Materials laboratories, semiconductor failure groups and research institutes need to see surface detail that a heated-filament microscope cannot resolve, and to name the elements in what they see. They need a cold field emission scanning electron microscope with a stage, an X-ray detector and a seated operator's console. It runs all day in an ordinary laboratory, where the floor shakes and lifts and mains wiring make stray magnetic fields. Several users change specimens many times a day, and the specimen chamber must stay under vacuum while they do.

The laboratory provides 200 V single phase at 20 A, cooling water at 2 L/min, compressed air at 0.5 MPa, dry nitrogen, and rotary pumps with 19 mm bore hoses. Specimens come on 15 mm stubs with an M4 thread, or as larger flat pieces. Bought vacuum units join by ISO flanges. Removing a guard must cut the high voltage behind it.

| Need | Target or limit |
|---|---|
| Yearly volume | 60 |
| Works cost | at most €180,000 each |
| Special tooling | at most €40,000 in all |
| Accelerating voltage | 1 to 25 kV |
| Resolution | 2 nm at 15 kV, 5 nm at 1 kV |
| Gun pressure | at most 2 × 10⁻⁷ Pa |
| Largest specimen | 140 × 80 mm, 0.2 kg |
| Stage travel, specimens to 80 mm across | 80 × 40 mm, height 25 mm, full turn |
| Tilt, 15 mm stubs | 50° |
| X-ray take-off angle | at least 25° |
| Coolant filling, if any | at most once a week |
| Mass | heaviest unit 500 kg, all 900 kg |
| Doorway, with side attachments off | 1,000 × 2,100 mm |

## Design

**1. What the brief loads.** Air pressure is the largest load on the chamber. On a stage door sealed round 214 × 197 mm it is 0.214 × 0.197 × 101,000 = 4.3 kN, against about 2.2 kN to squeeze its ring (777 mm round, at the gate ring's 1.1 kN on 381 mm), so the door needs no clamps. The hardest vacuum demand is the step between gun and specimen. With the chamber at 7 × 10⁻⁴ Pa, the gun must be 3,500 times better.

**2. Separate units, because of the lift and the door.** One cabinet would weigh about 795 kg against the 500 kg limit. I split the machine into column unit, console, ion pump supply and analyser computers. The column unit is estimated at 410 kg. Its cabinet is 820 wide and stands on two timber skids, 820 long, that end flush with it all round. Skids 1,035 long would stand out in front by up to 128 mm, and one set off to the side by 63 mm, where users on their way to the airlock could trip over them.

**3. Three pumped rooms for the gun.** A 1 mm hole, 3 mm long, passes about 0.28 × 11.6 × 0.00785 = 0.026 L/s. A 20 L/s ion pump behind its 28.55 mm bore pipe draws about 8 L/s, so one room gives a ratio of about 300, which is too little. Two could reach 3,500 on paper, but that leaves out the gas from walls and rubber seals. I use three rooms, each with its own ion pump, behind holes of 1, 2 and 3 mm. Gun parts are mainly 304L stainless and alumina with copper gaskets, for baking at 150 °C. A turbomolecular pump on a flexible damper serves the chamber.

**4. A column that centres itself.** Most sections stack on 50 mm spigots with 0.03 mm play. Coils correct what is left. The path from tip to specimen point is 1,428 − 950 = 478 mm. Two condensers and an objective focus the beam. The objective winding gives 640 × 3 = 1,920 ampere-turns, and 30 kV at 12 mm should need about 1,140. Yokes are annealed mild steel. Two nickel-iron shields weaken stray fields. The upper one is in halves, so it comes off with the column under vacuum.

**5. Changing specimens without airing the chamber.** Opening the chamber would air about 0.204 × 0.178 × 0.188 m, or 6.8 L, besides the stage's case, and wet all the walls. A side airlock, with the room of its gate, airs about 1.1 L. Its slot is 154 × 26 mm, so a 140 mm piece has 7 mm each side. A gate that slid across its ring would scrape it. Here a crank lifts a bronze wedge at 15°: the gate first draws off by 4.2 × sin 15° = 1.1 mm, then drops 34 mm. The crank ends at dead centre both ways.

As it reaches the stage, the 6 mm exchange rod hangs about 1.7 mm low under a loaded holder of 2.2 N, play in its bush included. The holder's ramp accepts 2 mm, so this is to be tested.

**6. A stage with its motors in air.** Motors in the vacuum could not shed their heat to air, and their magnets would sit beside the beam. Both stand outside the front, over 300 mm from the axis, and drive through O-rings and flexible shafts. Travels are 100 × 50 × 30 mm. Height and tilt are turned by hand: 1 mm a turn, and 360/64 = 5.6° a turn. The tilt axis rides on the height carriage, so it stays in the specimen plane. The stage draws out 180 mm on two 20 mm rods. With the end of its drive shaft the cradle reaches 176.5 mm into the chamber, so it comes clear by 3.5 mm.

**7. Detectors round a crowded pole.** The X-ray probe looks in at 30° and backs off 30 mm. Its crystal is cooled by 7.5 L of liquid nitrogen. At an estimated 1 W the loss is 86.4 kJ a day ÷ 161 kJ/L = 0.54 L, or about 14 days. Two secondary electron detectors serve short and long working distances. A backscatter detector slides in by hand.

**8. Quiet column, ordinary covers.** Chamber, column and pumps stand on a 25.4 mm steel plate of about 86 kg, on four air isolators rated 100 kg each. The share that each one carries is still to be weighed. The cabinet's covers hang on the welded tube frame under the isolators. The table clears the chamber by 5 mm, so a leaning elbow reaches the beam only through the isolators, cables and hoses.

**9. Processes that 60 a year and €40,000 allow.** An injection mould for the 1,030 mm wide console fascia would by itself threaten the tooling limit, so fascia and operator case are cast in polyurethane. The chamber is milled from solid low-carbon steel: no pattern, no porosity, and the steel screens the beam.

**Making**
- Frames: square tube, sawn, drilled, welded, powder-coated.
- Panels, trays, housings: sheet steel, laser-cut and folded, so every bend needs a straight flange.
- Column and vacuum parts: turned, then milled for ports; mating seats ground.
- Stage and airlock: milled aluminium, steel and bronze.
- Nitrogen vessel ends: spun stainless. Table and desk: routed plywood.
- Face seals: mostly 3 mm cord in 2.3 mm grooves, squeezed 23%; 3.55 mm cord in dovetails where the joint opens.

**Bought**
- Pumps, gauges, valves, isolators, high-voltage supplies, motors, rails, bearings, worm sets, lead screws.
- Emitter, aperture strips, photomultipliers, X-ray crystal, display tubes, computers.

**Assembly**
1. Weld the frame; fit skids, trays, supplies, isolators and load plate.
2. Bolt down the chamber; add main valve, damper and turbomolecular pump.
3. Stack the column from objective to gun, joining the bake bypass section by section.
4. Fit gate and airlock; build the stage and slide it in.
5. Add apertures, gun valve, electron detectors and ion pumps; blank the open detector ports, leak-test and bake from a workshop supply.
6. Lay the cabinet's cables and air tubes, then close the pump housing; add X-ray and backscatter detectors, panels and table.
7. Build console and supply, connect, align the beam.

**Check against the brief**
- Volume: not shown; the hours for 60 a year have to be worked out against the works' capacity.
- Works cost and tooling: not costed; both sums, with casting moulds and spinning formers, are due before release. Cast fascia, folded sheet and bought stage rails serve them.
- Voltage: the supply is rated 30 kV; focus over the range to be tested.
- Resolution and gun pressure: to be tested.
- Largest specimen: it passes the airlock with the 140 mm side across the slot; its transfer to the stage at 0.2 kg is to be tested, because of the rod's sag. Such a piece cannot use the full front-to-back travel.
- Stage travel: met, 100 × 50 × 30 mm and endless rotation.
- Tilt: met, 60°, but only after the stage is lowered to a working distance of 33 mm. Nearer, the specimen can meet the lens.
- Take-off: met, 30° at a working distance of 12 mm. Nearer the lens it falls, under the 25° limit below about 7 mm and to about 21° at 3 mm, so the instructions must keep X-ray work farther off.
- Coolant: to be tested; 14 days estimated.
- Mass: estimated at 795 kg in all and 410 kg for the column unit; to be weighed.
- Doorway: met, 820 mm over cabinet and skids and about 1,826 mm over the cable loop, with airlock box and side detectors off. The console passes endways, 912 mm deep.
- Mains: met, 17 A of 20 A: 13 A by the main cord and 4 A by the cords of computers and accessories. Water and air consumption to be tested.
- Flanges: missed in part. The pumps and the foreline valve have ISO flanges; the Penning gauge, roughing valves, bake valves and both vent valves join by plain pipe or a thread and must get them. They aren't in the model yet.
- Shaking floor and stray fields: not shown. The isolators' natural frequency has to be worked out, and image shake measured near a lift and mains wiring.
- Specimen changes: the gate shuts off the chamber while the lock is aired; its leakage and the life of its ring are to be tested.
- Guards: missed in part. Switches behind the pump housing cut the gun and ion pump supplies, but the hood and the front and rear panels of the ion pump supply, the cabinet panels and the console's covers have none. Before release each of these must get a switch that cuts the high voltage behind it, and how fast the charge left there drains has to be measured. Lifting the hood will then stop the gun's pumps. The switches' places, ratings and wiring are still to be worked out. The hood slides 68 mm forward before it lifts and bares a gap after 25 mm, so its switch has to open by then. The console's three tubes draw 3.3 A at 24 V, which switches like those of the pump housing, rated 1 A, can't break. The model doesn't have these switches yet.

**Trade-offs I accept.** The open main valve disc hangs 15 mm into the pumping duct, which costs some pumping speed. The ion pump supplies have set-point contacts but no current meter. The upper electron detector loses signal at long working distances, where the lower one takes over.

design.py (build123d, millimetres) builds the pieces and their assembly, and ends with product, the parts list, where each made piece names the folder of its shop programs. Its other words: bodies: what moves as one, the first standing still; joins: how the copies of a body hold; joints: a tree, each at 0 in the pose drawn; flexible: thin and springy; stops: copies that meet at the end of a range; loops: pins that close a linkage; couples: gears, screws, belts and cables; followers: pushed along until they touch; springs: their two ends; cables: drawn only; order: each copy with the way it comes from, and how far; show: about six seconds of the product at work; along: threaded on before the wire is fixed; prop: only held or worked on; in_place: wound, tied or threaded where it sits; yearly: how many are made in a year; spec: the ratings, loads, sizes and flows of such a product; turn: leaves its place by turning; aside: pushed off its place meanwhile; drives: what moves each axis; tools: tool points with their payload; harnesses: wires and cables with their ends, holds and runs, cut to length; fills: oil, gas, sand, potting or vacuum in a vessel, not drawn. Part 1 of 13:

FILE: design.py
"""Cold field emission scanning electron microscope: column unit, display console, power supply and analysers."""
from math import acos, ceil, cos, dist, pi, radians, sin, tan
from typing import NamedTuple

from build123d import *


UP, DOWN, LEFT, RIGHT, FRONT, BACK = (0, 0, 1), (0, 0, -1), (-1, 0, 0), (1, 0, 0), (0, -1, 0), (0, 1, 0)
ORIGIN, HOME, SIDES = (0, 0, 0), Location(), (-1, 1)
ADD, CUT = Mode.ADD, Mode.SUBTRACT
SHEET, PLATE = 1.52, 2.66  # 16 and 12 gauge
BOARD_T, PIN_HOLE, PIN_LENGTH, SPACER_H = 1.6, 1, 3, 6
CLEARANCE = {2: 2.4, 2.9: 3.4, 3: 3.4, 4: 4.5, 4.2: 4.8, 5: 5.5, 6: 6.6, 8: 8.4, 10: 11}
CAP_HEAD = {2: 3.8, 3: 5.5, 4: 7, 5: 8.5, 6: 10, 8: 13, 10: 16}
PAN_HEAD = {2.9: (5.6, 2.4), 3: (5.6, 2.4), 4: (8, 3.1), 4.2: (8, 3.5)}
PITCH = {2: 0.4, 3: 0.5, 4: 0.7, 5: 0.8, 6: 1, 8: 1.25, 10: 1.5, 12: 1.75}
UNDER_TIP = {2: 1.5, 3: 2, 4: 2.5, 5: 3, 6: 3.5, 8: 4, 10: 5}  # a blind tapped hole is so much deeper than its screw
DOVETAIL_FLOOR, DOVETAIL_ANGLE, DROP_IN = 6, 60, 6.5
STUB_SEAL, SOCKET_SEAL, STEM_SEAL, UNDER_SHOULDER = 24, 16, 8, Pos(0, 0, -0.4)
KNIFE_DEPTHS, KNIFE_ANGLE = (0.65, 1.2), 20  # edge and floor of a CF flange, ISO 3669
RUN, TIGHT, LEAD_IN = 0.03, 0.03, 0.5  # holes are reamed to size: a running shaft is so much smaller, a pressed one larger
SHAFT_D, FINE = 6, 1  # knob and feed shafts; pitch of the fine threads
JOURNAL = SHAFT_D - RUN
MAGNET, CROSS_PIN, FLAT_DEPTH = (6, 3), (2, 8), 0.5


class Cord(NamedTuple):
    """The cord of an FKM face seal and its groove: squeezed 23 to 24% to a metal stop."""
    d: float
    width: float
    depth: float


CORD, HEAVY_CORD = Cord(3, 3.9, 2.3), Cord(3.55, 4.6, 2.7)
IN_GROOVE, IN_HEAVY_GROOVE = (Pos(0, 0, cord.d / 2 - cord.depth) for cord in (CORD, HEAVY_CORD))


class Bolts(NamedTuple):
    """A set of like screws: thread, length, what they clamp, where their heads bear, and how deep these are sunk."""
    m: float
    length: float
    grip: float
    places: list
    sink: float = 0
    kind: str = "ISO4762"


def facing(way, point=ORIGIN):
    """A place whose z axis points that way; its x axis is level."""
    across = Vector(UP).cross(Vector(way))
    return Plane(point, across if across.length > 1e-6 else RIGHT, way).location


def spots(seat, way, points):
    return [seat * facing(way, point) for point in points]


def grid(seat, xs, ys, z=0):
    return [seat * Pos(x, y, z) for x in xs for y in ys]


def circle_of(seat, d, count, z=0, start=45):
    return [seat * Rot(0, 0, start + 360 * k / count) * Pos(d / 2, 0, z) for k in range(count)]


def heading(azimuth, rise=0):
    return (cos(radians(azimuth)) * cos(radians(rise)), sin(radians(azimuth)) * cos(radians(rise)), sin(radians(rise)))


def halves(seat):
    return [seat, seat * Rot(0, 0, 180)]


def about(half, middle=0):
    return (middle - half, middle + half)

# Column cabinet
CABINET_W, CABINET_D, CABINET_Z = 820, 820, (85, 640)
CABINET_H, CABINET_MID = CABINET_Z[1] - CABINET_Z[0], sum(CABINET_Z) / 2
PANEL_RETURN = 16
SKID, SKID_R = (140, CABINET_D, 38), 3
SKIDS = [Pos(x, CABINET_D / 2, 0) for x in about((CABINET_W - SKID[0]) / 2)]  # flush with the cabinet all round, so that nobody trips over them
BAND_W, BAND_INSET, BAND_TOP = 784, 20, 757
BAND_H, BAND_MID = BAND_TOP - CABINET_Z[1], (BAND_TOP + CABINET_Z[1]) / 2
TABLE_T, TABLE_FRONT = 22, -45
BEAM_X, BEAM_Y = -18, 280  # the optical axis
PUMP_Y, ROUGHING_Y, LOCK_PIPE = 600, 450, (150, 358)
SMALL_PIPE, SMALL_BORE = 19.05, 15.85

# Welded frame, isolators and load plate
TUBE, TUBE_WALL, POST_X, BASE_TIE_T = 50.8, 3, 352, 6.35
FRAME_Z = (SKID[2], CABINET_Z[1] - SHEET)
POST_Y = (SHEET + TUBE / 2, CABINET_D - SHEET - TUBE / 2)
RAIL_Z = (FRAME_Z[0] + TUBE / 2, FRAME_Z[1] - TUBE / 2)
ISOLATOR_X, ISOLATOR_Y, ISOLATOR_HOLES = 235, (120, 700), 60
LOAD_PLATE_T, LOAD_TOP = 25.4, 753
ISOLATOR_H = LOAD_TOP - LOAD_PLATE_T - FRAME_Z[1]
TRAY_TOP = FRAME_Z[0] + TUBE + PLATE
CABINET = Pos(0, CABINET_D / 2, 0)
FRAME_POSTS = [CABINET * Rot(0, 0, turn) * Pos(x, POST_Y[0] - CABINET_D / 2, sum(FRAME_Z) / 2 - 1) for turn in (0, 180) for x in about(POST_X)]
CROSS_RAILS = spots(HOME, RIGHT, [(0, y, z) for z in RAIL_Z for y in POST_Y] + [(0, y, RAIL_Z[1]) for y in ISOLATOR_Y])
SIDE_RAILS = [facing(FRONT, (x, CABINET_D / 2, z)) * Rot(0, 0, turn) for z, turn in zip(RAIL_Z, (180, 0)) for x in about(POST_X)]
FLOOR_TRAYS = grid(CABINET, about(ISOLATOR_X), [0], TRAY_TOP)
BASE_TIE = CABINET * Pos(70, 0, FRAME_Z[0] + 6)
ISOLATORS = grid(HOME, about(ISOLATOR_X), ISOLATOR_Y, FRAME_Z[1])
LOAD_PLATE = CABINET * Pos(0, 0, LOAD_TOP)
PLATE_EYES = grid(LOAD_PLATE, about(290), (-220, 220))  # M10 for lifting eyes
END_PANELS = [facing(FRONT, (0, 0, CABINET_MID)), facing(BACK, (0, CABINET_D, CABINET_MID))]
SIDE_PANELS = [CABINET * facing(way, (way[0] * CABINET_W / 2, 0, CABINET_MID)) for way in (LEFT, RIGHT)]
BAND_SIDES = [CABINET * facing(way, (way[0] * BAND_W / 2, 0, BAND_MID)) for way in (LEFT, RIGHT)]
VACUUM_PANEL = facing(FRONT, (0, BAND_INSET, BAND_MID))
BAND_REAR = facing(BACK, (0, CABINET_D - BAND_INSET, BAND_MID))
RAIL_HOLES = about(220)
SKID_BOLTS = Bolts(6, 45, 28, spots(CABINET, DOWN, [(x, y, 10) for x in about(POST_X) for y in RAIL_HOLES]), 10)
TRAY_BOLTS = Bolts(6, 12, PLATE, [p for side in SIDES for p in grid(HOME, about(ISOLATOR_HOLES, side * ISOLATOR_X), POST_Y, TRAY_TOP)])
ISOLATOR_BOLTS = Bolts(6, 12, 5, [p for seat in ISOLATORS for p in grid(seat, about(ISOLATOR_HOLES), [0], 5)])
LOAD_BOLTS = Bolts(10, 40, LOAD_PLATE_T - 11, grid(HOME, about(ISOLATOR_X), ISOLATOR_Y, LOAD_TOP - 11), 11)
BAND_BOLTS = Bolts(6, 12, 2 * SHEET, grid(CABINET, about(POST_X), RAIL_HOLES, CABINET_Z[1] + SHEET))
BRACKET_PEG, BRACKET_BOLT = TUBE / 2, CABINET_W / 2 - SHEET - POST_X  # from the inside of a panel
END_BRACKETS = [grid(half, about(ISOLATOR_X + ISOLATOR_HOLES), [SHEET - CABINET_D / 2], TRAY_TOP) for half in halves(CABINET)]
SIDE_BRACKETS = [grid(half, about(260), [SHEET - CABINET_W / 2], FRAME_Z[0] + TUBE) for half in halves(CABINET * Rot(0, 0, -90))]
BRACKET_BOLTS = Bolts(6, 12, SHEET, [seat * Pos(0, BRACKET_BOLT, SHEET) for seats in SIDE_BRACKETS for seat in seats])
END_PANEL_SCREWS = Bolts(4, 8, SHEET, [p for seat in END_PANELS for p in grid(seat, about(POST_X), [226])], kind="ISO7045")
BAND_SCREWS = Bolts(4.2, 9.5, SHEET, [p for seat in (VACUUM_PANEL, BAND_REAR) for p in grid(seat, about(340), about(35, -3))], kind="TAPPING")

# Units in the cabinet
GUN_SUPPLY, GUN_SUPPLY_SIZE = Pos(-245, 500, TRAY_TOP), (150, 440, 300)
PUMP_DRIVE, PUMP_DRIVE_SIZE = Pos(250, 600, TRAY_TOP), (140, 250, 235)
SHELF = PUMP_DRIVE * Pos(-22, -90, PUMP_DRIVE_SIZE[2] + PLATE)
SEQUENCER, SEQUENCER_SIZE = SHELF * Pos(5, 88, SPACER_H), (160, 184)
SEQUENCER_HOLES = [about(size / 2 - 6) for size in SEQUENCER_SIZE]
VALVE_BANK, FLOW_SWITCH = SHELF * Pos(-45, -120, 0), SHELF * Pos(40, -150, 0)
TERMINAL_BLOCK, TERMINAL_PITCH, TERMINAL_H = Pos(-158, 700, TRAY_TOP), 9, 16
AIR_FILTER = Pos(235, 200, TRAY_TOP)
AIR_TANK, AIR_TANK_SIZE = Pos(235, 105, TRAY_TOP), (100, 150)  # 1 litre: both valves shut once with 0.42 of 0.5 MPa left
SUPPLY_SCREWS = Bolts(5, 16, 3, grid(GUN_SUPPLY, about(50), about(GUN_SUPPLY_SIZE[1] / 2 + 10), 3) + grid(PUMP_DRIVE, about(50), about(PUMP_DRIVE_SIZE[1] / 2 + 10), 3))
TRAY_UNIT_SCREWS = Bolts(4, 8, 4, grid(TERMINAL_BLOCK, [0], about(30), 4) + grid(AIR_FILTER, [0], about(30), 4) + grid(AIR_TANK, about(58), about(20), 4), kind="ISO7045")
SHELF_SCREWS = Bolts(4, 8, PLATE, grid(SHELF, about(45, 22), (-20, 195)), kind="ISO7045")
SHELF_UNIT_SCREWS = Bolts(4, 8, 4, grid(VALVE_BANK, [0], about(68), 4) + grid(FLOW_SWITCH, [0], about(30), 4), kind="ISO7045")
SEQUENCER_SCREWS = Bolts(3, 10, SPACER_H + BOARD_T, grid(SEQUENCER, *SEQUENCER_HOLES, BOARD_T))

# Vacuum control strip
METER, BUTTON, ROCKER, LAMP_D, BUSH_D = (62, 13), (14, 14), (13, 20), 6, 7
METERS = grid(VACUUM_PANEL, (-12, 110), [-28])
VACUUM_DIALS = [VACUUM_PANEL * Pos(x, y) for x, y in ((40, -3), (40, -33), (158, -33))]
VACUUM_ROCKERS = [VACUUM_PANEL * Pos(x, y) for x, y in ((-158, -30), (-100, -30), (-100, 4), (-14, -2), (288, -8), (288, 18))]
GREEN_LAMPS = [VACUUM_PANEL * Pos(x, y) for x, y in ((-72, 14), (-72, 1), (-72, -12), (93, 14), (93, 1), (200, 14))]
VACUUM_RED_LAMPS = [VACUUM_PANEL * Pos(x, y) for x, y in ((172, 14), (226, 14), (257, -12))]
EVACUATE_BUTTON, AIR_BUTTON = grid(VACUUM_PANEL, (200, 226), [-12])

# Specimen chamber: sizes from the specimen point, on the beam at a working distance of 12
SPECIMEN_Z, WORKING_DISTANCE = 950, 12


def on_beam(z):
    return Pos(BEAM_X, BEAM_Y, z)


SPECIMEN = on_beam(SPECIMEN_Z)
CHAMBER_HALF, CHAMBER_Y, CHAMBER_Z = 137, (-90, 108), (LOAD_TOP - SPECIMEN_Z, 95)
CHAMBER_R, ROOM_R, SLOT_R = 6, 16, 5
ROOM_HALF, ROOM_BACK, ROOM_Z = 102, 88, (-120, 68)
LENS_SEAT, LENS_SEAL = 124, 131
SLOT_HALF, SLOT_Z = 77, (-20, 6)  # passes a 150 specimen
GUIDE_X, GUIDE_Z, GUIDE_D, DRAW_OUT = 100, -153, 20, 180
GUIDES = spots(SPECIMEN, BACK, [(x, CHAMBER_Y[0], GUIDE_Z) for x in about(GUIDE_X)])
GUIDE_BUSHES = [seat * Pos(0, 0, z) for z in (0, CHAMBER_Y[1] - CHAMBER_Y[0] - 25) for seat in GUIDES]
GUIDE_REACH = CHAMBER_Y[1] - CHAMBER_Y[0] + DRAW_OUT
GUIDE_STOPS = Bolts(6, 12, 0, [seat * facing(BACK, (0, GUIDE_D / 2 - 2, GUIDE_REACH + CAP_HEAD[6] / 2)) for seat in GUIDES])  # their heads end the draw; without them the stage comes off
TAKE_OFF, BACKSCATTER_AZIMUTH = 30, 203
XRAY_WAY, BACKSCATTER_WAY = heading(180, TAKE_OFF), heading(BACKSCATTER_AZIMUTH)
XRAY = SPECIMEN * facing(XRAY_WAY)  # z runs out along the detector, x to the front
BACKSCATTER = SPECIMEN * facing(BACKSCATTER_WAY, (0, 0, 7))
XRAY_PORT, BACKSCATTER_PORT, PORT_D = (136, 192), (136, 212), 38
VENT = SPECIMEN * Pos(-CHAMBER_HALF, -60, -134)
VENT_REACH, VENT_RISE = 212, 24
VENT_PIPE = ([(8, 0, 0), (-VENT_REACH, 0, 0), (-VENT_REACH, 0, VENT_RISE + 6)], 13, 6.35, 4.55)  # its way, bend radius, outside and bore
VENT_OUTLET = VENT * facing(heading(-90, 45), (60, 0, 0))
LIFTING_EYES = spots(SPECIMEN, BACK, [(x, CHAMBER_Y[1], 70) for x in about(118)])  # M10
CHAMBER_BOLTS = Bolts(10, 40, LOAD_PLATE_T, spots(on_beam(LOAD_TOP - LOAD_PLATE_T), DOWN, [(x, y, 0) for x in about(70) for y in (-60, 80)]))

# Pumping line: main valve, damper and turbomolecular pump on ISO-K 100 flanges
DUCT_Z, DUCT_D, DUCT_BORE, DUCT_SEAL, STEM_BORE = 885, 88.9, 84.7, 96, 16.5
VALVE_SEAT_Z, VALVE_TOP, VALVE_D, VALVE_LID_D, VALVE_STROKE = 832, 945, 120, 154, 80
SPOOL_END, ISO_RING, DAMPER_H = 560, 3.9, 96
SPOOL, SPOOL_TUBE, SPOOL_SOCKET = Pos(BEAM_X, PUMP_Y, SPOOL_END), (107.95, 101.95), 5
DUCT = facing(BACK, (BEAM_X, BEAM_Y + CHAMBER_Y[1], DUCT_Z))
DUCT_LENGTH = PUMP_Y - BEAM_Y - CHAMBER_Y[1]
MAIN_VALVE = Pos(BEAM_X, PUMP_Y, LOAD_TOP)
VALVE_LID = Pos(BEAM_X, PUMP_Y, VALVE_TOP)
MAIN_CYLINDER = VALVE_LID * Pos(0, 0, 12)
VALVE_DISC = Pos(BEAM_X, PUMP_Y, VALVE_SEAT_Z + VALVE_STROKE)
DAMPER = Pos(BEAM_X, PUMP_Y, SPOOL_END - ISO_RING - DAMPER_H / 2)
ISO_JOINTS = [DAMPER * Pos(0, 0, side * (DAMPER_H + ISO_RING) / 2) for side in (1, -1)]
CLAWS = [p for seat, way, start in zip(ISO_JOINTS, (DOWN, UP), (45, 20)) for p in circle_of(seat * facing(way), 152, 4, start=start)]
CLAW_H = 21
CLAW_BOLTS = Bolts(8, 35, CLAW_H + 2, [seat * Pos(0, 0, CLAW_H) for seat in CLAWS])
TURBO = DAMPER * Pos(0, 0, -DAMPER_H / 2 - ISO_RING)
KF_RING, KF_TAPER, CLAMP_REACH, CLAMP_EAR = 3.9, tan(radians(15)), 32, 14  # KF25, ISO 2861
FORELINE = TURBO * facing(RIGHT, (108, 0, -205))
FORELINE_JOINT = FORELINE * Pos(0, 0, -KF_RING / 2)
PIPE_END, HOSE_D, HOSE_Z, HOSE_END = 520, 34, 125, 900
ROUGHING_VALVES = [Pos(BEAM_X, ROUGHING_Y, PIPE_END), Pos(*LOCK_PIPE, PIPE_END + 100)]
HOSE_TAILS = [seat * Pos(0, 0, -68) for seat in ROUGHING_VALVES] + [Pos((FORELINE * Pos(0, -28, 36)).position)]
HOSE_X, HOSE_REST = (30, 78, HOSE_TAILS[2].position.X), facing(FRONT, (0, POST_Y[1], FRAME_Z[0] + TUBE))
GAUGE = DUCT * Pos(0, 0, 90) * facing(RIGHT, (DUCT_D / 2, 0, 0))
DUCT_BOLTS = Bolts(6, 20, 12, grid(DUCT, about(70), about(35), 12))
VALVE_FOOT_BOLTS = Bolts(8, 35, 12, circle_of(MAIN_VALVE, 168, 4, 12))
VALVE_LID_BOLTS = Bolts(6, 20, 12, circle_of(VALVE_LID, 144, 6, 12, 0))
MAIN_CYLINDER_BOLTS = Bolts(5, 16, 10, grid(MAIN_CYLINDER, about(29), about(29), 10))

# Airlock: sizes from the specimen point
GATE_PLATE_X, GATE_BODY_X, LOCK_X = (CHAMBER_HALF, 145), (145, 196), (196, 328)
GATE_HALF, GATE_BODY_Z, GATE_DEPTH, GATE_ROOM_LOW = 96, (-84, 33), 39.5, -63
LOCK_HALF, LOCK_Z, LOCK_ROOM_Z = 94, (-43, 27), (-27, 11)
SLOT_MID = sum(SLOT_Z) / 2
SLOT_SEAL, GATE_BODY_SEAL, LOCK_SEAL = (163, 36, 10), (184, 94, 8), (168, 50, 10)
CRANK_X, CRANK_THROW, CRANK_D, CRANK_Z_WEB, CRANK_PIN = 176.5, 19, 8, (-89.7, -84.5), (6, 8)
ROD_Z, ROD_TIP, ROD_END, ROD_IN, STAY_Z = -12, 246, 584, 236, -37
WINDOW_T, WINDOW_R, LOCK_SWING, HINGE_PIN = 10, 6, 90, 6
HINGE_FLOAT = 1  # the lock lies flat on its unsqueezed ring before the air draws it down
GATE_CRANK = SPECIMEN * facing(FRONT, (CRANK_X, -GATE_HALF, SLOT_MID - CRANK_THROW))
GATE_LEVER = GATE_CRANK * Pos(0, 0, 29.5) * Rot(0, 0, -14) * facing(FRONT)
LOCK_HINGE_AT = (212, -GATE_HALF - 14, sum(LOCK_Z) / 2)
LOCK_HINGE = SPECIMEN * Pos(LOCK_HINGE_AT)
LOCK_WINDOW = SPECIMEN * facing(RIGHT, (LOCK_X[1], 0, sum(LOCK_Z) / 2))
EXCHANGE_ROD = SPECIMEN * facing(RIGHT, (ROD_TIP, 0, ROD_Z))
ROD_BUSH = SPECIMEN * facing(RIGHT, (LOCK_X[1], 0, ROD_Z))
LOCK_CAPS = grid(SPECIMEN, [292], (-62, 30), LOCK_Z[1])
# The crank lifts a wedge behind the middle of the gate. The gate rides on it, clear of its ring, up to the roof; the wedge goes on and presses it straight home
GATE = SPECIMEN * Pos(GATE_BODY_X[0], 0, SLOT_MID)
GATE_SIZE, GATE_X, RAMP_X, RAMP_ANGLE, RAMP_RUN = (166, 43), (0.1, 21.5), 9, 15, 4.2
GATE_RAMP = GATE * Pos(RAMP_X, 0, 0) * Rot(0, RAMP_ANGLE, 0)
WEDGE_HEAD, WEDGE_NECK, WEDGE_X, WEDGE_Y, WEDGE_TOP = (5, -12, 15.5), 6, (23, 37), (-6, 20), 16
WEDGE_FOOT_Y, WEDGE_FOOT_Z = (-14.5, 23), (GATE_ROOM_LOW + 2 * CRANK_THROW + 0.1, GATE_SIZE[1] / 2 - 0.1)
GATE_SPRING_X, GATE_SPRING_Y, GATE_SPRING_Z = 31.5, 11.5, -9.5
GATE_SPRING = GATE * Pos(GATE_SPRING_X, GATE_SPRING_Y, GATE_SPRING_Z)
CRANK_BEARING_W, CRANK_BEARINGS = 14, grid(GATE, [0], (-18.6, -60))
CRANK_BEARING_SCREWS = Bolts(4, 16, 10, [p for seat in CRANK_BEARINGS for p in spots(seat, LEFT, [(GATE_DEPTH - 10, 0, z) for z in (-36, -54)])], 4)
GATE_KEEPERS = Bolts(4, 8, 0, spots(GATE, LEFT, [(WEDGE_X[1] - 0.05, WEDGE_FOOT_Y[1] + 3, z) for z in (-35, -48)]), kind="ISO7045")  # their heads lap the foot of the wedge
LOCK_VENT = SPECIMEN * facing(BACK, (162, GATE_HALF, -48))
BUSH_END = -WINDOW_T - 6
ROD_COLLAR, ROD_CATCH = ROD_BUSH * Pos(0, 0, BUSH_END - 5), ROD_BUSH * facing(BACK, (0, 8.1, BUSH_END + 3))
LOCK_MAGNETS = spots(SPECIMEN, LEFT, [(LOCK_X[0], 88, z) for z in about(29, sum(LOCK_Z) / 2)])  # one holds the lock shut, one works its switch
CATCH_MAGNET, GATE_MAGNET = LOCK_MAGNETS[1] * facing(DOWN), GATE * facing(BACK, (6.5, GATE_SIZE[0] / 2, 12))
GATE_SWITCHES = [GATE * facing(BACK, (12, GATE_HALF, 10)), SPECIMEN * facing(BACK, (LOCK_X[0] - 7, GATE_HALF, sum(LOCK_Z) / 2 - 29))]
GATE_PLATE_BOLTS = Bolts(5, 16, 3, spots(SPECIMEN, RIGHT, [(CHAMBER_HALF + 3, y, z) for y in (-72, 0, 72) for z in (-93, 48)]), 5)
GATE_BODY_BOLTS = Bolts(4, 35, 29.5, spots(SPECIMEN, RIGHT, [(GATE_BODY_X[0] + 29.5, y, z) for y in (-55, 0, 55) for z in (-79, 28)]), 24)
FIXED_LEAF_SCREWS = Bolts(4, 16, 5, spots(SPECIMEN, FRONT, [(189, -GATE_HALF - 5, z) for z in about(25, LOCK_HINGE_AT[2])]))
MOVING_LEAF_SCREWS = Bolts(4, 16, 5, spots(SPECIMEN, FRONT, [(x, -LOCK_HALF - 5, z) for x in (236, 256) for z in about(25, LOCK_HINGE_AT[2])]))

# Column: heights of the joints between its sections
OBJECTIVE_Z, DEFLECTOR_Z, APERTURE_HOUSING_Z, VALVE_BLOCK_Z = SPECIMEN_Z + CHAMBER_Z[1], 1070, 1138, 1180
CONDENSER_Z, CONDENSER_H, GUN_FLANGE_Z = (1225, 1330), 55, 1500
APERTURE_BLOCK_Z, GUN_Z = (z + CONDENSER_H for z in CONDENSER_Z)
LOWER_D, SECTION_D, SECTION_CIRCLE, SPIGOT_D, LENS_CAP_D, BEAM_BORE = 164, 154, 128, 50, 110, 8
LOWER_SHIELD_D, UPPER_SHIELD_D, COLUMN_TOP = 168, 158, 1533
POLE_Z = SPECIMEN_Z + WORKING_DISTANCE - OBJECTIVE_Z
POLE_D, POLE_TIP, POLE_BORE, POLE_SET_BACK, YOKE_BORE = 40, 7, 4, 0.5, 14  # 30 kV focuses at 12 with 1140 ampere-turns, 15 kV at 4 with 1700 and 1.6 T
POLE_KNEE, POLE_SHANK = (22, 12), 46
TIP_Z = 1428
OBJECTIVE_WINDING, CONDENSER_WINDING, DEFLECTION_WINDING = (640, 1.18, 3), (920, 0.9, 1.5), (800, 0.18, 0.06)  # turns, wire and amps
LINER, INSULATOR_D, ANODE_SEAT, ANODE_SEAT_Z = (7.938, 6.938), 43.9, 36, (-60, -52)
ANODE_GROOVE, ANODE_GROOVE_Z = 34, -55.5  # the tips of the anode's set screws hang in it
SLEEVE_D, SLEEVE_Z, BRAZE_PLAY, BRAZE_LAND = 46.4, (-22, 8), 0.1, 8
PLUG_CONE = (-45, 26, 29.4)  # floor and diameters of the insulator's well
LOWER_SEAM, SHIELD_SPLIT = 150, -8  # the lower shield is welded at the back; the upper one parts at the monitor aperture
OBJECTIVE, DEFLECTOR, VALVE_BLOCK, APERTURE_BLOCK, GUN, GUN_FLANGE = map(on_beam, (OBJECTIVE_Z, DEFLECTOR_Z, VALVE_BLOCK_Z, APERTURE_BLOCK_Z, GUN_Z, GUN_FLANGE_Z))
CONDENSERS = [on_beam(z) for z in CONDENSER_Z]
APERTURE_HOUSING = on_beam(APERTURE_HOUSING_Z)
COLUMN_JOINTS = [VALVE_BLOCK, CONDENSERS[0], APERTURE_BLOCK]  # above these the gun's brazed liner is the vacuum wall
COLUMN_SEAL, LEAD_WAY = 63, 6
OBJECTIVE_LEADS = DEFLECTOR * facing(BACK, (0, 0, 10))
SHIELD_LID = on_beam(GUN_FLANGE_Z + 20)
ANODE = on_beam(TIP_Z - 2)
ANODE_SCREWS = [p * facing(RIGHT) for p in circle_of(GUN_FLANGE, ANODE_GROOVE + 8, 3, ANODE_GROOVE_Z, 15)]
OBJECTIVE_BOLTS = Bolts(6, 20, 12, circle_of(OBJECTIVE, 148, 4, 12), 13)
POLE_SPACER_Z, POLE_SPACER_D, POLE_HEAD_D = (-38, -30), 88, 116
POLE_SPACER = OBJECTIVE * Pos(0, 0, POLE_SPACER_Z[0])
POLE_SPACER_SCREWS = Bolts(3, 10, 4.5, circle_of(POLE_SPACER, 76, 4, 4.5), 3.5)
DEFLECTOR_BOLTS = Bolts(6, 45, 37, circle_of(DEFLECTOR, 134, 4, 37, 77), 31)
APERTURE_HOUSING_BOLTS = Bolts(6, 45, 35, circle_of(APERTURE_HOUSING, 100, 4, 35, 70), 7)
VALVE_BLOCK_BOLTS = Bolts(6, 45, 38, circle_of(VALVE_BLOCK, SECTION_CIRCLE, 4, 38, 25), 7)
CONDENSER_BOLTS = Bolts(6, 45, 38, [p for seat in CONDENSERS for p in circle_of(seat, SECTION_CIRCLE, 4, 38, 58)], 17)
APERTURE_BLOCK_BOLTS = Bolts(6, 45, 38, circle_of(APERTURE_BLOCK, SECTION_CIRCLE, 4, 38, 25), 12)
GUN_BOLTS = Bolts(6, 20, 13, circle_of(GUN, SECTION_CIRCLE, 4, 13, 25))
BAKE_HEATER = GUN * Pos(0, 0, 75)
HEATER_BOSS = facing(heading(158)) * Pos(0, 0, 63)
BAKE_THERMOSTAT = BAKE_HEATER * HEATER_BOSS
HEATER_SCREWS = Bolts(4, 16, 8, [half * facing(BACK, (65, 7, 0)) for half in halves(BAKE_HEATER)])
GUN_FLANGE_BOLTS = Bolts(8, 35, 20, circle_of(GUN_FLANGE, 130.3, 16, 20, 11.25))  # CF100
UPPER_SHIELD_SCREWS = Bolts(3, 6, 1.6, [p * facing(RIGHT) for z in (1266, 1526) for p in circle_of(on_beam(z), UPPER_SHIELD_D, 4, start=-42)], kind="ISO7045")
LOWER_SHIELD_SCREWS = Bolts(3, 6, 1.6, [p * facing(RIGHT) for z in (1108, 1173) for p in circle_of(on_beam(z), LOWER_SHIELD_D, 2, start=-60)], kind="ISO7045")
CABLE_HEAD_SCREWS, CABLE_FOOT_D = Bolts(4, 35, 25, circle_of(SHIELD_LID, 62, 4, 25), 4), 70  # the foot stands on the gun flange

# Deflectors, in air round sealed liners: coils on radial ferrite poles; two scan stages and the alignment have four poles each, the stigmator eight
CORE_D, CORE_LENGTH, CORE_SEAT, POLE_COIL, GLUE_PLAY = 4, 15, 3.5, (13, 10), 0.1
SCAN_HUB, STIGMATOR_HUB, POLE_LEVELS, HUB_HALF = 18, 33, (8, 22, 36), 7
UPPER_HUB = 20  # pole gaps of 13 and 11: the lower stage, wired in reverse, is 1.18 times as strong, so the beam rocks about the pole face
# For low magnification a relay leaves out the upper stage and the objective is off: the lower alone sweeps 4.3 at a distance of 12 and 4.9 at 33, 25 times
DETECTOR_ROOM, SCAN_ROOM, SCAN_SEAT, ALIGNMENT_ROOM, ORIFICE_D, RECESS_DEPTH = 44, 76, 80, 56, 1, 2.5
COIL_FLOOR, SCAN_CEILING = (27.5, 32.5), 8
LINER_L, COIL_LINER_L = CONDENSER_H - 0.5, 84
LINERS, COIL_LINER = [CONDENSERS[0] * Pos(0, 0, -2), APERTURE_HOUSING * Pos(0, 0, 13.5 - LINER_L)], GUN * Pos(0, 0, 2 - COIL_LINER_L)
SCAN_FORMER, ALIGNMENT_FORMER = (seat * Pos(0, 0, COIL_FLOOR[1]) for seat in (DEFLECTOR, APERTURE_BLOCK))
FLOOR_SEAL, CEILING_SEAL = Pos(0, 0, sum(COIL_FLOOR) / 2), Pos(0, 0, SCAN_CEILING + 2.5)


def poles(seat, hub, z, count):
    """Places round a hub by their azimuths, z pointing outward."""
    return {azimuth: seat * facing(heading(azimuth), (0, 0, z)) * Pos(0, 0, hub / 2) for azimuth in range(0, 360, 360 // count)}


LOWER_SCAN, UPPER_SCAN = (poles(SCAN_FORMER, hub, z, 4) for hub, z in zip((SCAN_HUB, UPPER_HUB), POLE_LEVELS[::2]))
STIGMATOR, ALIGNMENT = poles(SCAN_FORMER, STIGMATOR_HUB, POLE_LEVELS[1], 8), poles(ALIGNMENT_FORMER, SCAN_HUB, POLE_LEVELS[0], 4)
SCAN_POLES, ALIGNMENT_POLES = [*LOWER_SCAN.values(), *UPPER_SCAN.values(), *STIGMATOR.values()], [*ALIGNMENT.values()]
POLES = SCAN_POLES + ALIGNMENT_POLES

# Side ports of the column: z points outward from the face of each stub
STUB_SEAT, STUB_FACE, STUB_THREAD, STUB_DEPTH, STUB_D, STUB_CIRCLE, PORT_SEAL = 70, 98, 20, 13, 50, 42, 31
STUB_NECK, STUB_COLLAR, STUB_RING = 30, (38, 4), 10


def side_port(azimuth, z):
    return on_beam(z) * facing(heading(azimuth)) * Pos(0, 0, STUB_FACE)


APERTURES = [side_port(-43, 1157), side_port(SHIELD_SPLIT, 1297)]  # objective and beam monitor apertures
GUN_VALVE_AZIMUTH = 150
DETECTOR_PORT, SPARE_PORT, GUN_VALVE = side_port(15, 1090), side_port(-128, 1157), side_port(GUN_VALVE_AZIMUTH, 1199)
SIDE_PORTS = [*APERTURES, DETECTOR_PORT, SPARE_PORT, GUN_VALVE]
PORT_SCREWS = Bolts(3, 16, 6, [p for seat in SIDE_PORTS for p in circle_of(seat, STUB_CIRCLE, 4, 6)])
APERTURE_PITCH, APERTURE_OPENINGS, BARREL_LENGTH = 2.5, (0.1, 0.07, 0.05, 0.03), 112
APERTURE_TRAVEL = APERTURE_PITCH * (len(APERTURE_OPENINGS) - 1)
APERTURE_RANGE, APERTURE_SWING, APERTURE_LEAD = (-0.5, APERTURE_TRAVEL + 0.5), 0.25, 0.5  # each opening is centred within 0.5 both ways
APERTURE_PIVOT, CENTRING_Z, ROD_SPRING, STRIP_T, STRIP_PAD = 28, 90, (12, 10, 26), 0.3, 0.5
ROD_THREAD, LEAD_GROOVE = about(10, BARREL_LENGTH), facing(BACK, (0, 2.8, -34)) * Rot(0, 0, 90)
OPENING_PLACES = grid(HOME, [0], [-k * APERTURE_PITCH for k in range(len(APERTURE_OPENINGS))])
TRIM_KNOBS = [seat * facing(BACK, (0, 15, 40)) for seat in APERTURES]
APERTURE_ROD_D, CLICK_R, CLICK_DEPTH = 8, 1.5, 0.5
APERTURE_KEYS = [seat * facing(FRONT, (0, -12.6, 42)) for seat in APERTURES]  # set screws whose tips run in the rods' keyways
CENTRING_SCREWS = [seat * facing(LEFT, ((RUN - APERTURE_ROD_D) / 2, 0, CENTRING_Z)) for seat in APERTURES]
CENTRING_PLUNGERS = [seat * facing(RIGHT, (9.58, 0, 76)) for seat in APERTURES]  # 11 N, with 0.8 of stroke
ROD_SPRING_COILS = (7, 40)  # active coils and free length: 13 to 20 N along the rod
GUN_VALVE_STROKE, SLIDE_D, SLIDE_FLAT, SLIDE_WEDGE = 15, 12, 2, 25
SEAT_GROOVE, SLIDE_KEY_R = (7.5, 1.3, 2.4, 1.15), 20  # a dovetail: mean diameter, mouth, floor and depth
SLIDE_KEY = GUN_VALVE * facing(BACK, (0, SLIDE_D / 2 - 1.5, SLIDE_KEY_R - STUB_FACE))
VALVE_SEAT = on_beam(GUN_VALVE.position.Z - SLIDE_FLAT - RUN) * Rot(0, 0, GUN_VALVE_AZIMUTH)
SEAT_FACE, SLIDE_FACE = (VALVE_SEAT * Pos(x, 0, z) * Rot(0, SLIDE_WEDGE, 0) for x, z in ((0, 0), (GUN_VALVE_STROKE, RUN)))
COVER_SCREW = Bolts(3, 6, 1.6, [GUN_VALVE * facing(FRONT, (0, -32.5, 99))], kind="ISO7045")
COIL_PORTS = [side_port(100, 1120), side_port(132, 1314)]  # leads of the deflection and alignment coils
COIL_SOCKETS = [port * Pos(0, 0, STUB_SEAT - STUB_FACE) for port in COIL_PORTS]

# Secondary electron detectors
ELBOW_REACH, ELBOW_TURN, ELBOW_RISE = 25, 50, 30
CATHODE_Z, MULTIPLIER_D = 16, 19
DETECTOR_PASSAGE, SCINTILLATOR_REACH = 19, 40  # the earthed passage stands 3.5 off the 10 kV ring and lets 8 V through to the beam
LIGHT_GUIDE_D, GUIDE_LENGTHS = 10, (ELBOW_REACH + STUB_FACE - SCINTILLATOR_REACH, ELBOW_RISE + CATHODE_Z)
KNEE = DETECTOR_PORT * Pos(0, 0, ELBOW_REACH)
UPPER_DETECTOR = KNEE * Rot(-ELBOW_TURN, 0, 0) * Pos(0, 0, ELBOW_RISE)
LOWER_DETECTOR = SPECIMEN * facing(BACK, (-15, CHAMBER_Y[1], 46))
DETECTORS = [UPPER_DETECTOR, LOWER_DETECTOR]
SEALED_PORTS = [*SIDE_PORTS, LOWER_DETECTOR, XRAY * Pos(0, 0, XRAY_PORT[1]), BACKSCATTER * Pos(0, 0, BACKSCATTER_PORT[1]), UPPER_DETECTOR]
DETECTOR_TUBE, DETECTOR_CAP = 68, (68, 48)
BIAS_LEAD_D, BIAS_LEAD_X = 1.5, 7
UPPER_DETECTOR_SCREWS = Bolts(3, 10, 5, circle_of(UPPER_DETECTOR, STUB_CIRCLE + 2, 4, 5))
LOWER_DETECTOR_SCREWS = Bolts(3, 10, 5, circle_of(LOWER_DETECTOR, STUB_CIRCLE + 2, 4, 5))
MONITOR_AMPLIFIER = APERTURES[1] * facing(BACK, (0, 15, 19))
AMPLIFIER_NECK, AMPLIFIER_SEAL = 6.5, MONITOR_AMPLIFIER * Pos(0, 0, -7)  # it is pushed into its ring and held by two set screws
AMPLIFIER_SCREWS = [MONITOR_AMPLIFIER * facing((side, 0, 0), (side * (AMPLIFIER_NECK / 2 + 4), 0, -3)) for side in SIDES]

# Ion pumps on CF40 flanges behind the column
ION_PIPE_Z, ION_PIPE_D, ION_PIPE_BORE, ION_FLANGE_Y, STAND_Y = (1203, 1308, 1420), 31.75, 28.55, 545, 720
ION_PIPE_START = 51
ION_PIPES = [facing(BACK, (BEAM_X, BEAM_Y, z)) for z in ION_PIPE_Z]
ION_FLANGES = [facing(BACK, (BEAM_X, ION_FLANGE_Y, z)) for z in ION_PIPE_Z]
BAKE_VALVE_X, BAKE_VALVE_Y, BYPASS_Y, BAKE_STUB_D = 66, 428, 478, 12
SMALL_FLANGE, BYPASS_CIRCLE, FLANGE_SOCKET, TEE_BRANCH = (34, 7.5), 27, 3, 50  # CF16
TEE_Z = (FLANGE_SOCKET, ION_PIPE_Z[2] - ION_PIPE_Z[1] - FLANGE_SOCKET)
BYPASS_JOINTS = [Pos(BAKE_VALVE_X, BYPASS_Y, z - TEE_BRANCH) for z in ION_PIPE_Z[1:]]  # they part the way that the column's sections lift off
BYPASS_FLANGES = [seat * Rot(0, 180, 0) for seat in BYPASS_JOINTS] + BYPASS_JOINTS
BYPASS_BOLTS = Bolts(4, 16, SMALL_FLANGE[1], [p for seat in BYPASS_JOINTS for turn in (0, 180) for p in circle_of(seat * Rot(0, turn, 0), BYPASS_CIRCLE, 3, SMALL_FLANGE[1], 0)])
BYPASS_PIPE = ([(DUCT_BORE / 2 - 2, 0, 0), *[(BAKE_VALVE_X - BEAM_X, 0, z) for z in (0, BYPASS_JOINTS[0].position.Z - FLANGE_SOCKET - DUCT_Z)]], 32, SMALL_PIPE, SMALL_BORE)
BAKE_VALVES = [facing(RIGHT, (BAKE_VALVE_X, BAKE_VALVE_Y, z)) for z in ION_PIPE_Z[1:]]
STAND_T, STAND_FOOT_T, STAND_TOP = 3.42, 9.53, 1545
STAND = Pos(0, STAND_Y, LOAD_TOP)
ION_FLANGE_BOLTS = Bolts(6, 20, 12.7, [p for seat in ION_FLANGES for p in circle_of(seat * facing(DOWN), 58.7, 6, 12.7, 30)])
ION_PUMP_BOLTS = Bolts(6, 12, STAND_T, [p for seat in ION_FLANGES for p in grid(seat, about(35), [0], STAND_Y + STAND_T - ION_FLANGE_Y)])
STAND_BOLTS = Bolts(8, 35, STAND_FOOT_T, grid(STAND, about(100), (-12, 22), STAND_FOOT_T))

# Ion pump housing
HOUSING_HALF, HOUSING_Y, HOUSING_Z = 226, (392, 517, 770), (815, 1564)
HOUSING_NOSE, HOUSING_SLOT = 87, 70
HOUSING_H = HOUSING_Z[1] - HOUSING_Z[0] - SHEET
HOUSING = Pos(0, HOUSING_Y[2], HOUSING_Z[0])
HOUSING_PLAN = [(x, y - HOUSING_Y[2]) for x, y in ((HOUSING_SLOT, HOUSING_Y[0]), (HOUSING_NOSE, HOUSING_Y[0]), (HOUSING_HALF, HOUSING_Y[1]), (HOUSING_HALF, HOUSING_Y[2]), (0.5, HOUSING_Y[2]))]
SIDE_VENT, CHEEK_VENT, TOP_VENT = (156, 558), (64, 380), (64, 125)


def housing_face(side, face, along, z):
    """A place on the outside of the slanted cheek (face 1) or the flank (face 2) of the housing."""
    a, b = (Vector(side * x, y, z - HOUSING_Z[0]) for x, y in HOUSING_PLAN[face:face + 2])
    way = (b - a).normalized()
    return HOUSING * facing((side * way.Y, -side * way.X, 0), a + way * along)


SIDE_VENTS = [housing_face(side, 2, 136, 1238) for side in SIDES]
CHEEK_VENTS = [housing_face(side, 1, 136, 1160) for side in SIDES]
TOP_VENTS = [housing_face(side, 1, 136, 1455) for side in SIDES]
CHEEK_MESH = (CHEEK_VENT[0], 548)  # one sheet behind both openings
CHEEK_MESHES = [seat * Pos(0, (CHEEK_MESH[1] - CHEEK_VENT[1]) / 2) for seat in CHEEK_VENTS]
HOUSING_SCREWS = Bolts(4, 8, SHEET, spots(HOUSING, BACK, [(x, 0, z) for x in about(100) for z in (60, 370, 680)]), kind="ISO7045")
HOUSING_SWITCHES = [seat * Rot(0, 0, 90) for seat in spots(HOUSING, FRONT, [(x, -SHEET - STAND_T, 200) for x in about(100)])]
SWITCH_SCREWS = Bolts(3, 10, 7, [p for seat in HOUSING_SWITCHES for p in grid(seat, about(11), [0], 7)], 2)

# Five-axis stage: sizes from the specimen point, which lies on the tilt axis
X_RANGE, Y_RANGE, Z_RANGE, TILT_RANGE = (-74, 26), (-25, 25), (WORKING_DISTANCE - 33, WORKING_DISTANCE - 3), (-5, 60)
DOOR_HALF, DOOR_Y, DOOR_Z = 116, (-115, CHAMBER_Y[0]), (-166, 95)
CASE_HALF, CASE_Y, CASE_Z = 106, (-233, DOOR_Y[0]), (-136, 83)
CASE_ROOM_HALF, CASE_ROOM_Z = 92, (-120, 67)
FACE_Y = CASE_Y[0] - 12
DOOR_SEAL, CASE_SEAL = (214, 197, 26), (191, 194, 15)
CASE_MID = sum(CASE_ROOM_Z) / 2
KNOB_X, KNOB_Y, DIAL_TICKS, TICK_D, TICK_LENGTH = 40, -202, 20, 1.2, 4
MOTOR_X, MOTOR_Z, GEARBOX_Y = (-60, 69), -97, -320
GEAR_MODULE, GEAR_TEETH, GEAR_BACKLASH = 1, 60, 0.08
FEED_X = (MOTOR_X[0], MOTOR_X[1] - GEAR_MODULE * GEAR_TEETH)
STAGE_FACE = SPECIMEN * facing(FRONT, (0, FACE_Y, 0))
Z_KNOB, TILT_KNOB = grid(SPECIMEN, about(KNOB_X), [KNOB_Y], CASE_Z[1])
TURN_KNOB = STAGE_FACE * Pos(-19, -10)
MOTORS = spots(SPECIMEN, FRONT, [(x, GEARBOX_Y, MOTOR_Z) for x in MOTOR_X])
FEEDS = grid(STAGE_FACE, FEED_X, [MOTOR_Z])
GEARBOX_DEPTH = FACE_Y - GEARBOX_Y
FEED_SHAFTS = [FEEDS[0], FEEDS[1] * Rot(0, 0, 180 / GEAR_TEETH)]
GEAR_W = 7
GEARS = [MOTORS[1] * Pos(0, 0, -30), FEED_SHAFTS[1] * Pos(0, 0, GEARBOX_DEPTH - 30)]
COUNTER, COUNTER_R, COUNTERS = (28, 9), 0.2, spots(SPECIMEN, FRONT, [(x, -286, -38) for x in (-70, -4)])
SOCKET_PLATE = SPECIMEN * facing(RIGHT, (CASE_HALF, -196, -40))
STAGE_PLUGS = grid(SOCKET_PLATE, [0], (35, -23), 10)
EARTH_POST = SPECIMEN * facing(LEFT, (-CASE_HALF, -215, -36))
STAGE_PULL = SPECIMEN * facing(FRONT, (0, GEARBOX_Y, -129))

PULL_SCREWS = Bolts(3, 6, SHEET, grid(STAGE_PULL, about(20), [2], SHEET), kind="ISO7045")

# Carriages, guides and gearing in the vacuum
CARRIAGE_Y, CARRIAGE_HALF = (CASE_Y[0] + 10, -155), 40
CRADLE_Y, CRADLE_HALF, CRADLE_FLOOR, CROSS_WALL_Y, FORK_HALF = (-140, 81), 48, -64, (-90, -82), 28
CRADLE_PLATE_T, CRADLE_PLATE_R, CRADLE_FLANK, NUT_LUG = 10, 32, 60, 7
X_TABLE_Z, Y_TABLE_Z, TABLE_HALF = (-54, -48), (-40, -32), 32
SCREW_X, Y_SHAFT_X, SHAFT_Z, Y_TABLE_HALF, TONGUE_HALF = -12, 14, -61, 17, 12
Y_SCREW_Y, Y_FRAME_X, Y_FRAME_Z, Y_NUT_X = 37, (-53, 27), (-56, -47), (-24, -16)
HELICAL_CENTRES, GEAR_HUB, SMALL_LEAD_D, JAM_NUT_H = 9.9, 6.8, 5, 3.2
FEED_LENGTH, FEED_NOSE, FLEX_D, FLEX_SOCKET = CRADLE_Y[1] - CROSS_WALL_Y[0], -14, 2.5, (3.2, 44)
FLEX_SLOT, FLEX_SLOT_R = (about(2), about(1.3)), 1.28  # the core itself slides in it, led by a flat tip 8 long
Z_RAILS = spots(SPECIMEN, BACK, [(x, CASE_Y[0], -6) for x in about(70)])
Z_BLOCKS = [seat * Pos(0, 6) for seat in Z_RAILS]
X_BLOCKS, X_RAILS = (grid(SPECIMEN, about(36), [y], CRADLE_FLOOR) for y in (0, sum(X_RANGE) / 2))
Y_RAILS = [SPECIMEN * Pos(0, y, X_TABLE_Z[1]) * Rot(0, 0, 90) for y in about(22)]
GUIDE_9, GUIDE_7 = (9, 6, 20, 10, 30), (7, 4.8, 17, 8, 23)  # rail width and height, block width, height over all and length
TILT_BEARING, TURN_BEARING_SEAT, NUT_D, WORM_SHAFT_D, TILT_WHEEL_ROOM = (65, 50, 7), 15.99, 12, 4, 68
TILT_BEARING_SEAT, TURN_JOURNAL, WHEEL_SEAT = TILT_BEARING[0] - 0.015, 8.006, 10 + TIGHT  # M6 housing, k5 shaft
TILT_AXIS = SPECIMEN * facing(BACK)
TILT_BEARINGS = [TILT_AXIS * Pos(0, 0, y) for y in (-190, CARRIAGE_Y[1] - 7)]
X_SCREW, Y_SHAFT = spots(SPECIMEN, FRONT, [(x, CRADLE_Y[1], SHAFT_Z) for x in (SCREW_X, Y_SHAFT_X)])
Y_DRIVER, Y_SCREW = Y_SHAFT * Pos(0, 0, CRADLE_Y[1] - Y_SCREW_Y), SPECIMEN * facing(RIGHT, (0, Y_SCREW_Y, SHAFT_Z + HELICAL_CENTRES))
# Rotation: a gear pair behind the spindle turns a lay shaft; a helical gear slides on that with X, and the worm on the cross shaft with Y
TRANSFER_TEETH, LAY_REACH, LAY_DIP, WORM_Y, WORM_Z, WORM_HALF, HELICAL_HALF = 45, 60, 38.6, -19.5, -27.5, 7, 4
TURN_STUB, LAY_SHAFT = grid(TILT_AXIS * Rot(0, 0, 180 - LAY_DIP), (GEAR_MODULE * TRANSFER_TEETH - LAY_REACH, -LAY_REACH), [0], CRADLE_Y[0])
LAY_X, POST_SPAN = -LAY_REACH * cos(radians(LAY_DIP)), about(1.5, Y_RANGE[1] + TONGUE_HALF + 1.5)
TRANSFER_GEARS = [seat * Pos(0, 0, CRADLE_PLATE_T + 0.1) for seat in (TURN_STUB, LAY_SHAFT)]
TRANSFER_SCREWS = [seat * facing(FRONT, (0, -6.5, 11)) for seat in TRANSFER_GEARS]
TURN_SHAFTS = [TURN_KNOB, TURN_STUB * Pos(0, 0, -18) * Rot(0, 0, 90)]
TURN_SOCKET = (8, 24)
HELICAL_DRIVER, TURN_WORM = LAY_SHAFT * Pos(0, 0, WORM_Y - CRADLE_Y[0]), SPECIMEN * facing(RIGHT, (0, WORM_Y, WORM_Z))
WASHER, WASHER_FITTED, WORM_ROOM = (9.5, 6.2, 0.3), 0.7, WORM_HALF + 0.1  # outside, bore and strip: 16 N take up the end play of X screw and worm
SPRING_WASHERS = [X_SCREW * facing(DOWN), TURN_WORM * facing(DOWN, (0, 0, WORM_ROOM))]
DOOR_BOLTS = Bolts(5, 16, 8, spots(SPECIMEN, BACK, [(x, DOOR_Y[0] + 8, z) for x in about(99) for z in (-129.5, 76.5)]), 17)
FACE_BOLTS = Bolts(4, 16, 8, grid(STAGE_FACE, (-98, -82, 82, 98), (-130.5, 77.5), -4), 4)
GUIDE_BOLTS = Bolts(8, 35, 16, [seat * facing(DOWN, (0, 0, -16)) for seat in GUIDES], 9)
GEARBOX_BOLTS = Bolts(4, 35, 29, [STAGE_FACE * Pos(x, z, 29) for x, z in ((-33, -66), (-94, -122), (39, -129))], 47)
MOTOR_SCREWS = Bolts(3, 10, 5, [p for seat in MOTORS for p in circle_of(seat, 57, 3, 5, 90)])
SOCKET_PLATE_SCREWS = Bolts(3, 10, 4, grid(SOCKET_PLATE, about(26), about(44), 4), 6)
Z_RAIL_SCREWS = Bolts(3, 10, 2.5, [p for seat in Z_RAILS for p in grid(seat, [0], about(30), 2.5)], 3.5)
X_RAIL_SCREWS = Bolts(3, 10, 2.5, [p for seat in X_RAILS for p in grid(seat, [0], (-60, 0, 60), 2.5)], 3.5)
Y_RAIL_SCREWS = Bolts(2, 6, 2.4, [p for seat in Y_RAILS for p in grid(seat, [0], about(30), 2.4)], 2.4)
Z_BLOCK_SCREWS = Bolts(3, 10, 7.3, [p for seat in Z_BLOCKS for p in grid(seat, about(7.5), about(5), 17.3)], 0.7)  # size 9 blocks are tapped 3 deep
X_BLOCK_SCREWS = Bolts(3, 6, 3.3, [p for seat in X_BLOCKS for p in grid(seat, about(7.5), about(5), 13.3)], 2.7, "ISO7045")
Y_BLOCK_SCREWS = Bolts(2, 6, 3.8, [p for seat in Y_RAILS for p in grid(seat, about(6), about(4), 11.8)], 4.2)
CRADLE_SCREWS = Bolts(3, 10, 4, circle_of(TILT_AXIS, 53, 3, CRADLE_Y[0] + 4, 90), 6)
Y_NUT_SCREWS = Bolts(3, 10, 5, grid(SPECIMEN, (-12, -4), [Y_SCREW_Y], Y_TABLE_Z[0] + 5), 3)
KNOB_SCREWS = [Z_KNOB * facing(LEFT, (-12.5, 0, 72)), TILT_KNOB * facing(FRONT, (0, -12.5, 66)), TURN_KNOB * facing(LEFT, (-12.5, 0, 44))]
HUB_SCREWS = [seat * facing(FRONT, (0, -6.5, z)) for seat, z in ((GEARS[0], 11), (GEARS[1], 11), (MOTORS[0], -25), (MOTORS[0], -37))]
TILT_WHEEL, TILT_WORM = TILT_AXIS * Pos(0, 0, KNOB_Y), SPECIMEN * Pos(KNOB_X, KNOB_Y)
WHEEL_SCREW, WORM_SCREW = TILT_WHEEL * facing(BACK, (0, 28.5, -10)), TILT_WORM * facing(RIGHT, (6.5, 0, -8))
KEEPER_SCREWS = Bolts(4, 8, 0, circle_of(TILT_AXIS, 71, 4, CARRIAGE_Y[1]), kind="ISO7045")  # their heads lap the outer ring of the rear bearing
Z_NUT, X_NUT = SPECIMEN * Pos(-KNOB_X, KNOB_Y, CARRIAGE_HALF) * Rot(0, 0, 90), SPECIMEN * facing(BACK, (SCREW_X, 7, SHAFT_Z))
Z_NUT_SCREWS, X_NUT_SCREWS = (Bolts(2, 6, 2.5, grid(seat, about(9), [0], 2.5)) for seat in (Z_NUT, X_NUT))
CRADLE_Z = (CRADLE_FLOOR - 12, X_TABLE_Z[1] - 1)
CRADLE_PLATE_BOLTS = Bolts(4, 35, 22.5, spots(SPECIMEN, DOWN, [(x, CRADLE_Y[0] + CRADLE_PLATE_T / 2, CRADLE_Z[0] + 4.5) for x in about(37)]), 4.5)
HOLDER_Z, HOLDER_W, HOLDER_ANGLE = (-18, -6), 24, 60
HOLDER_NOSE, HOLDER_RAMP = (8, 7), (6, 2)  # length and half width of its nose; length and rise of the ramp under it
HOLDER_HALF, SLOT_FLOOR, STUB_STUD = 15, HOLDER_Z[0] - 0.2, SPECIMEN * Pos(0, 0, HOLDER_Z[1] + 2.8)
HOLDER_CATCH, HOLDER_STOP = SPECIMEN * facing(DOWN, (10, 0, SLOT_FLOOR - 5)), SPECIMEN * Pos(-HOLDER_HALF - CROSS_PIN[0] / 2, 0, SLOT_FLOOR - 3.5)
HOLDER_LIFTERS = spots(SPECIMEN, DOWN, [(-4.5, y, HOLDER_Z[0] - 5.6) for y in about(8)])  # with the catch they press the holder into the flanks, 11 N each
WORM_PINS = spots(TURN_WORM, BACK, [(0, -CROSS_PIN[1] / 2, z) for z in (LAY_X - HELICAL_HALF - 1.1, POST_SPAN[1] + 1.1)])
WHEEL_PIN = SPECIMEN * facing(DOWN, (-9, 0, -20.5))
HOME_MAGNET, HOME_SWITCH = spots(SPECIMEN, LEFT, [(x, CARRIAGE_Y[0] + 4, 0) for x in (-82, -CASE_HALF)])  # made at the exchange height

# X-ray detector: distances along its axis from the specimen
XRAY_FLANGE_S, XRAY_BELLOWS_S, CRYOSTAT_S, XRAY_RAIL_END = (XRAY_PORT[1], 224), (226, 375), (375, 415, 510), 542
XRAY_NOSE, XRAY_TUBE, XRAY_RETRACT = 48, 19.05, 30
CRYOSTAT_HALF, XRAY_RAIL_T = 29, (-65, -30)
T_SLOT_DEPTH, BELLOWS, BELLOWS_FOLDS, DEWAR_NECK_BORE = 11, (52, 36), 110, 57.5
DEWAR_S, DEWAR_CANT, COLD_CORNER = 436, 3.5, -94  # the vessel's axis meets the probe's below its floor
DEWAR_D, DEWAR_H, DEWAR_NECK, DEWAR_SEAMS, DEWAR_SHOULDER = 216, 383, 63.5, (35, 352), 44
DEWAR_CAP_Z = DEWAR_H + DEWAR_SHOULDER
DEWAR_SEAM = 90  # its rolled shells are welded at the back
DEWAR = Pos((XRAY * Pos(0, 0, DEWAR_S)).position) * Rot(0, DEWAR_CANT, 0) * Pos(0, 0, -COLD_CORNER)
LEVEL_SENSOR = DEWAR * Pos(0, 0, DEWAR_CAP_Z + 15)
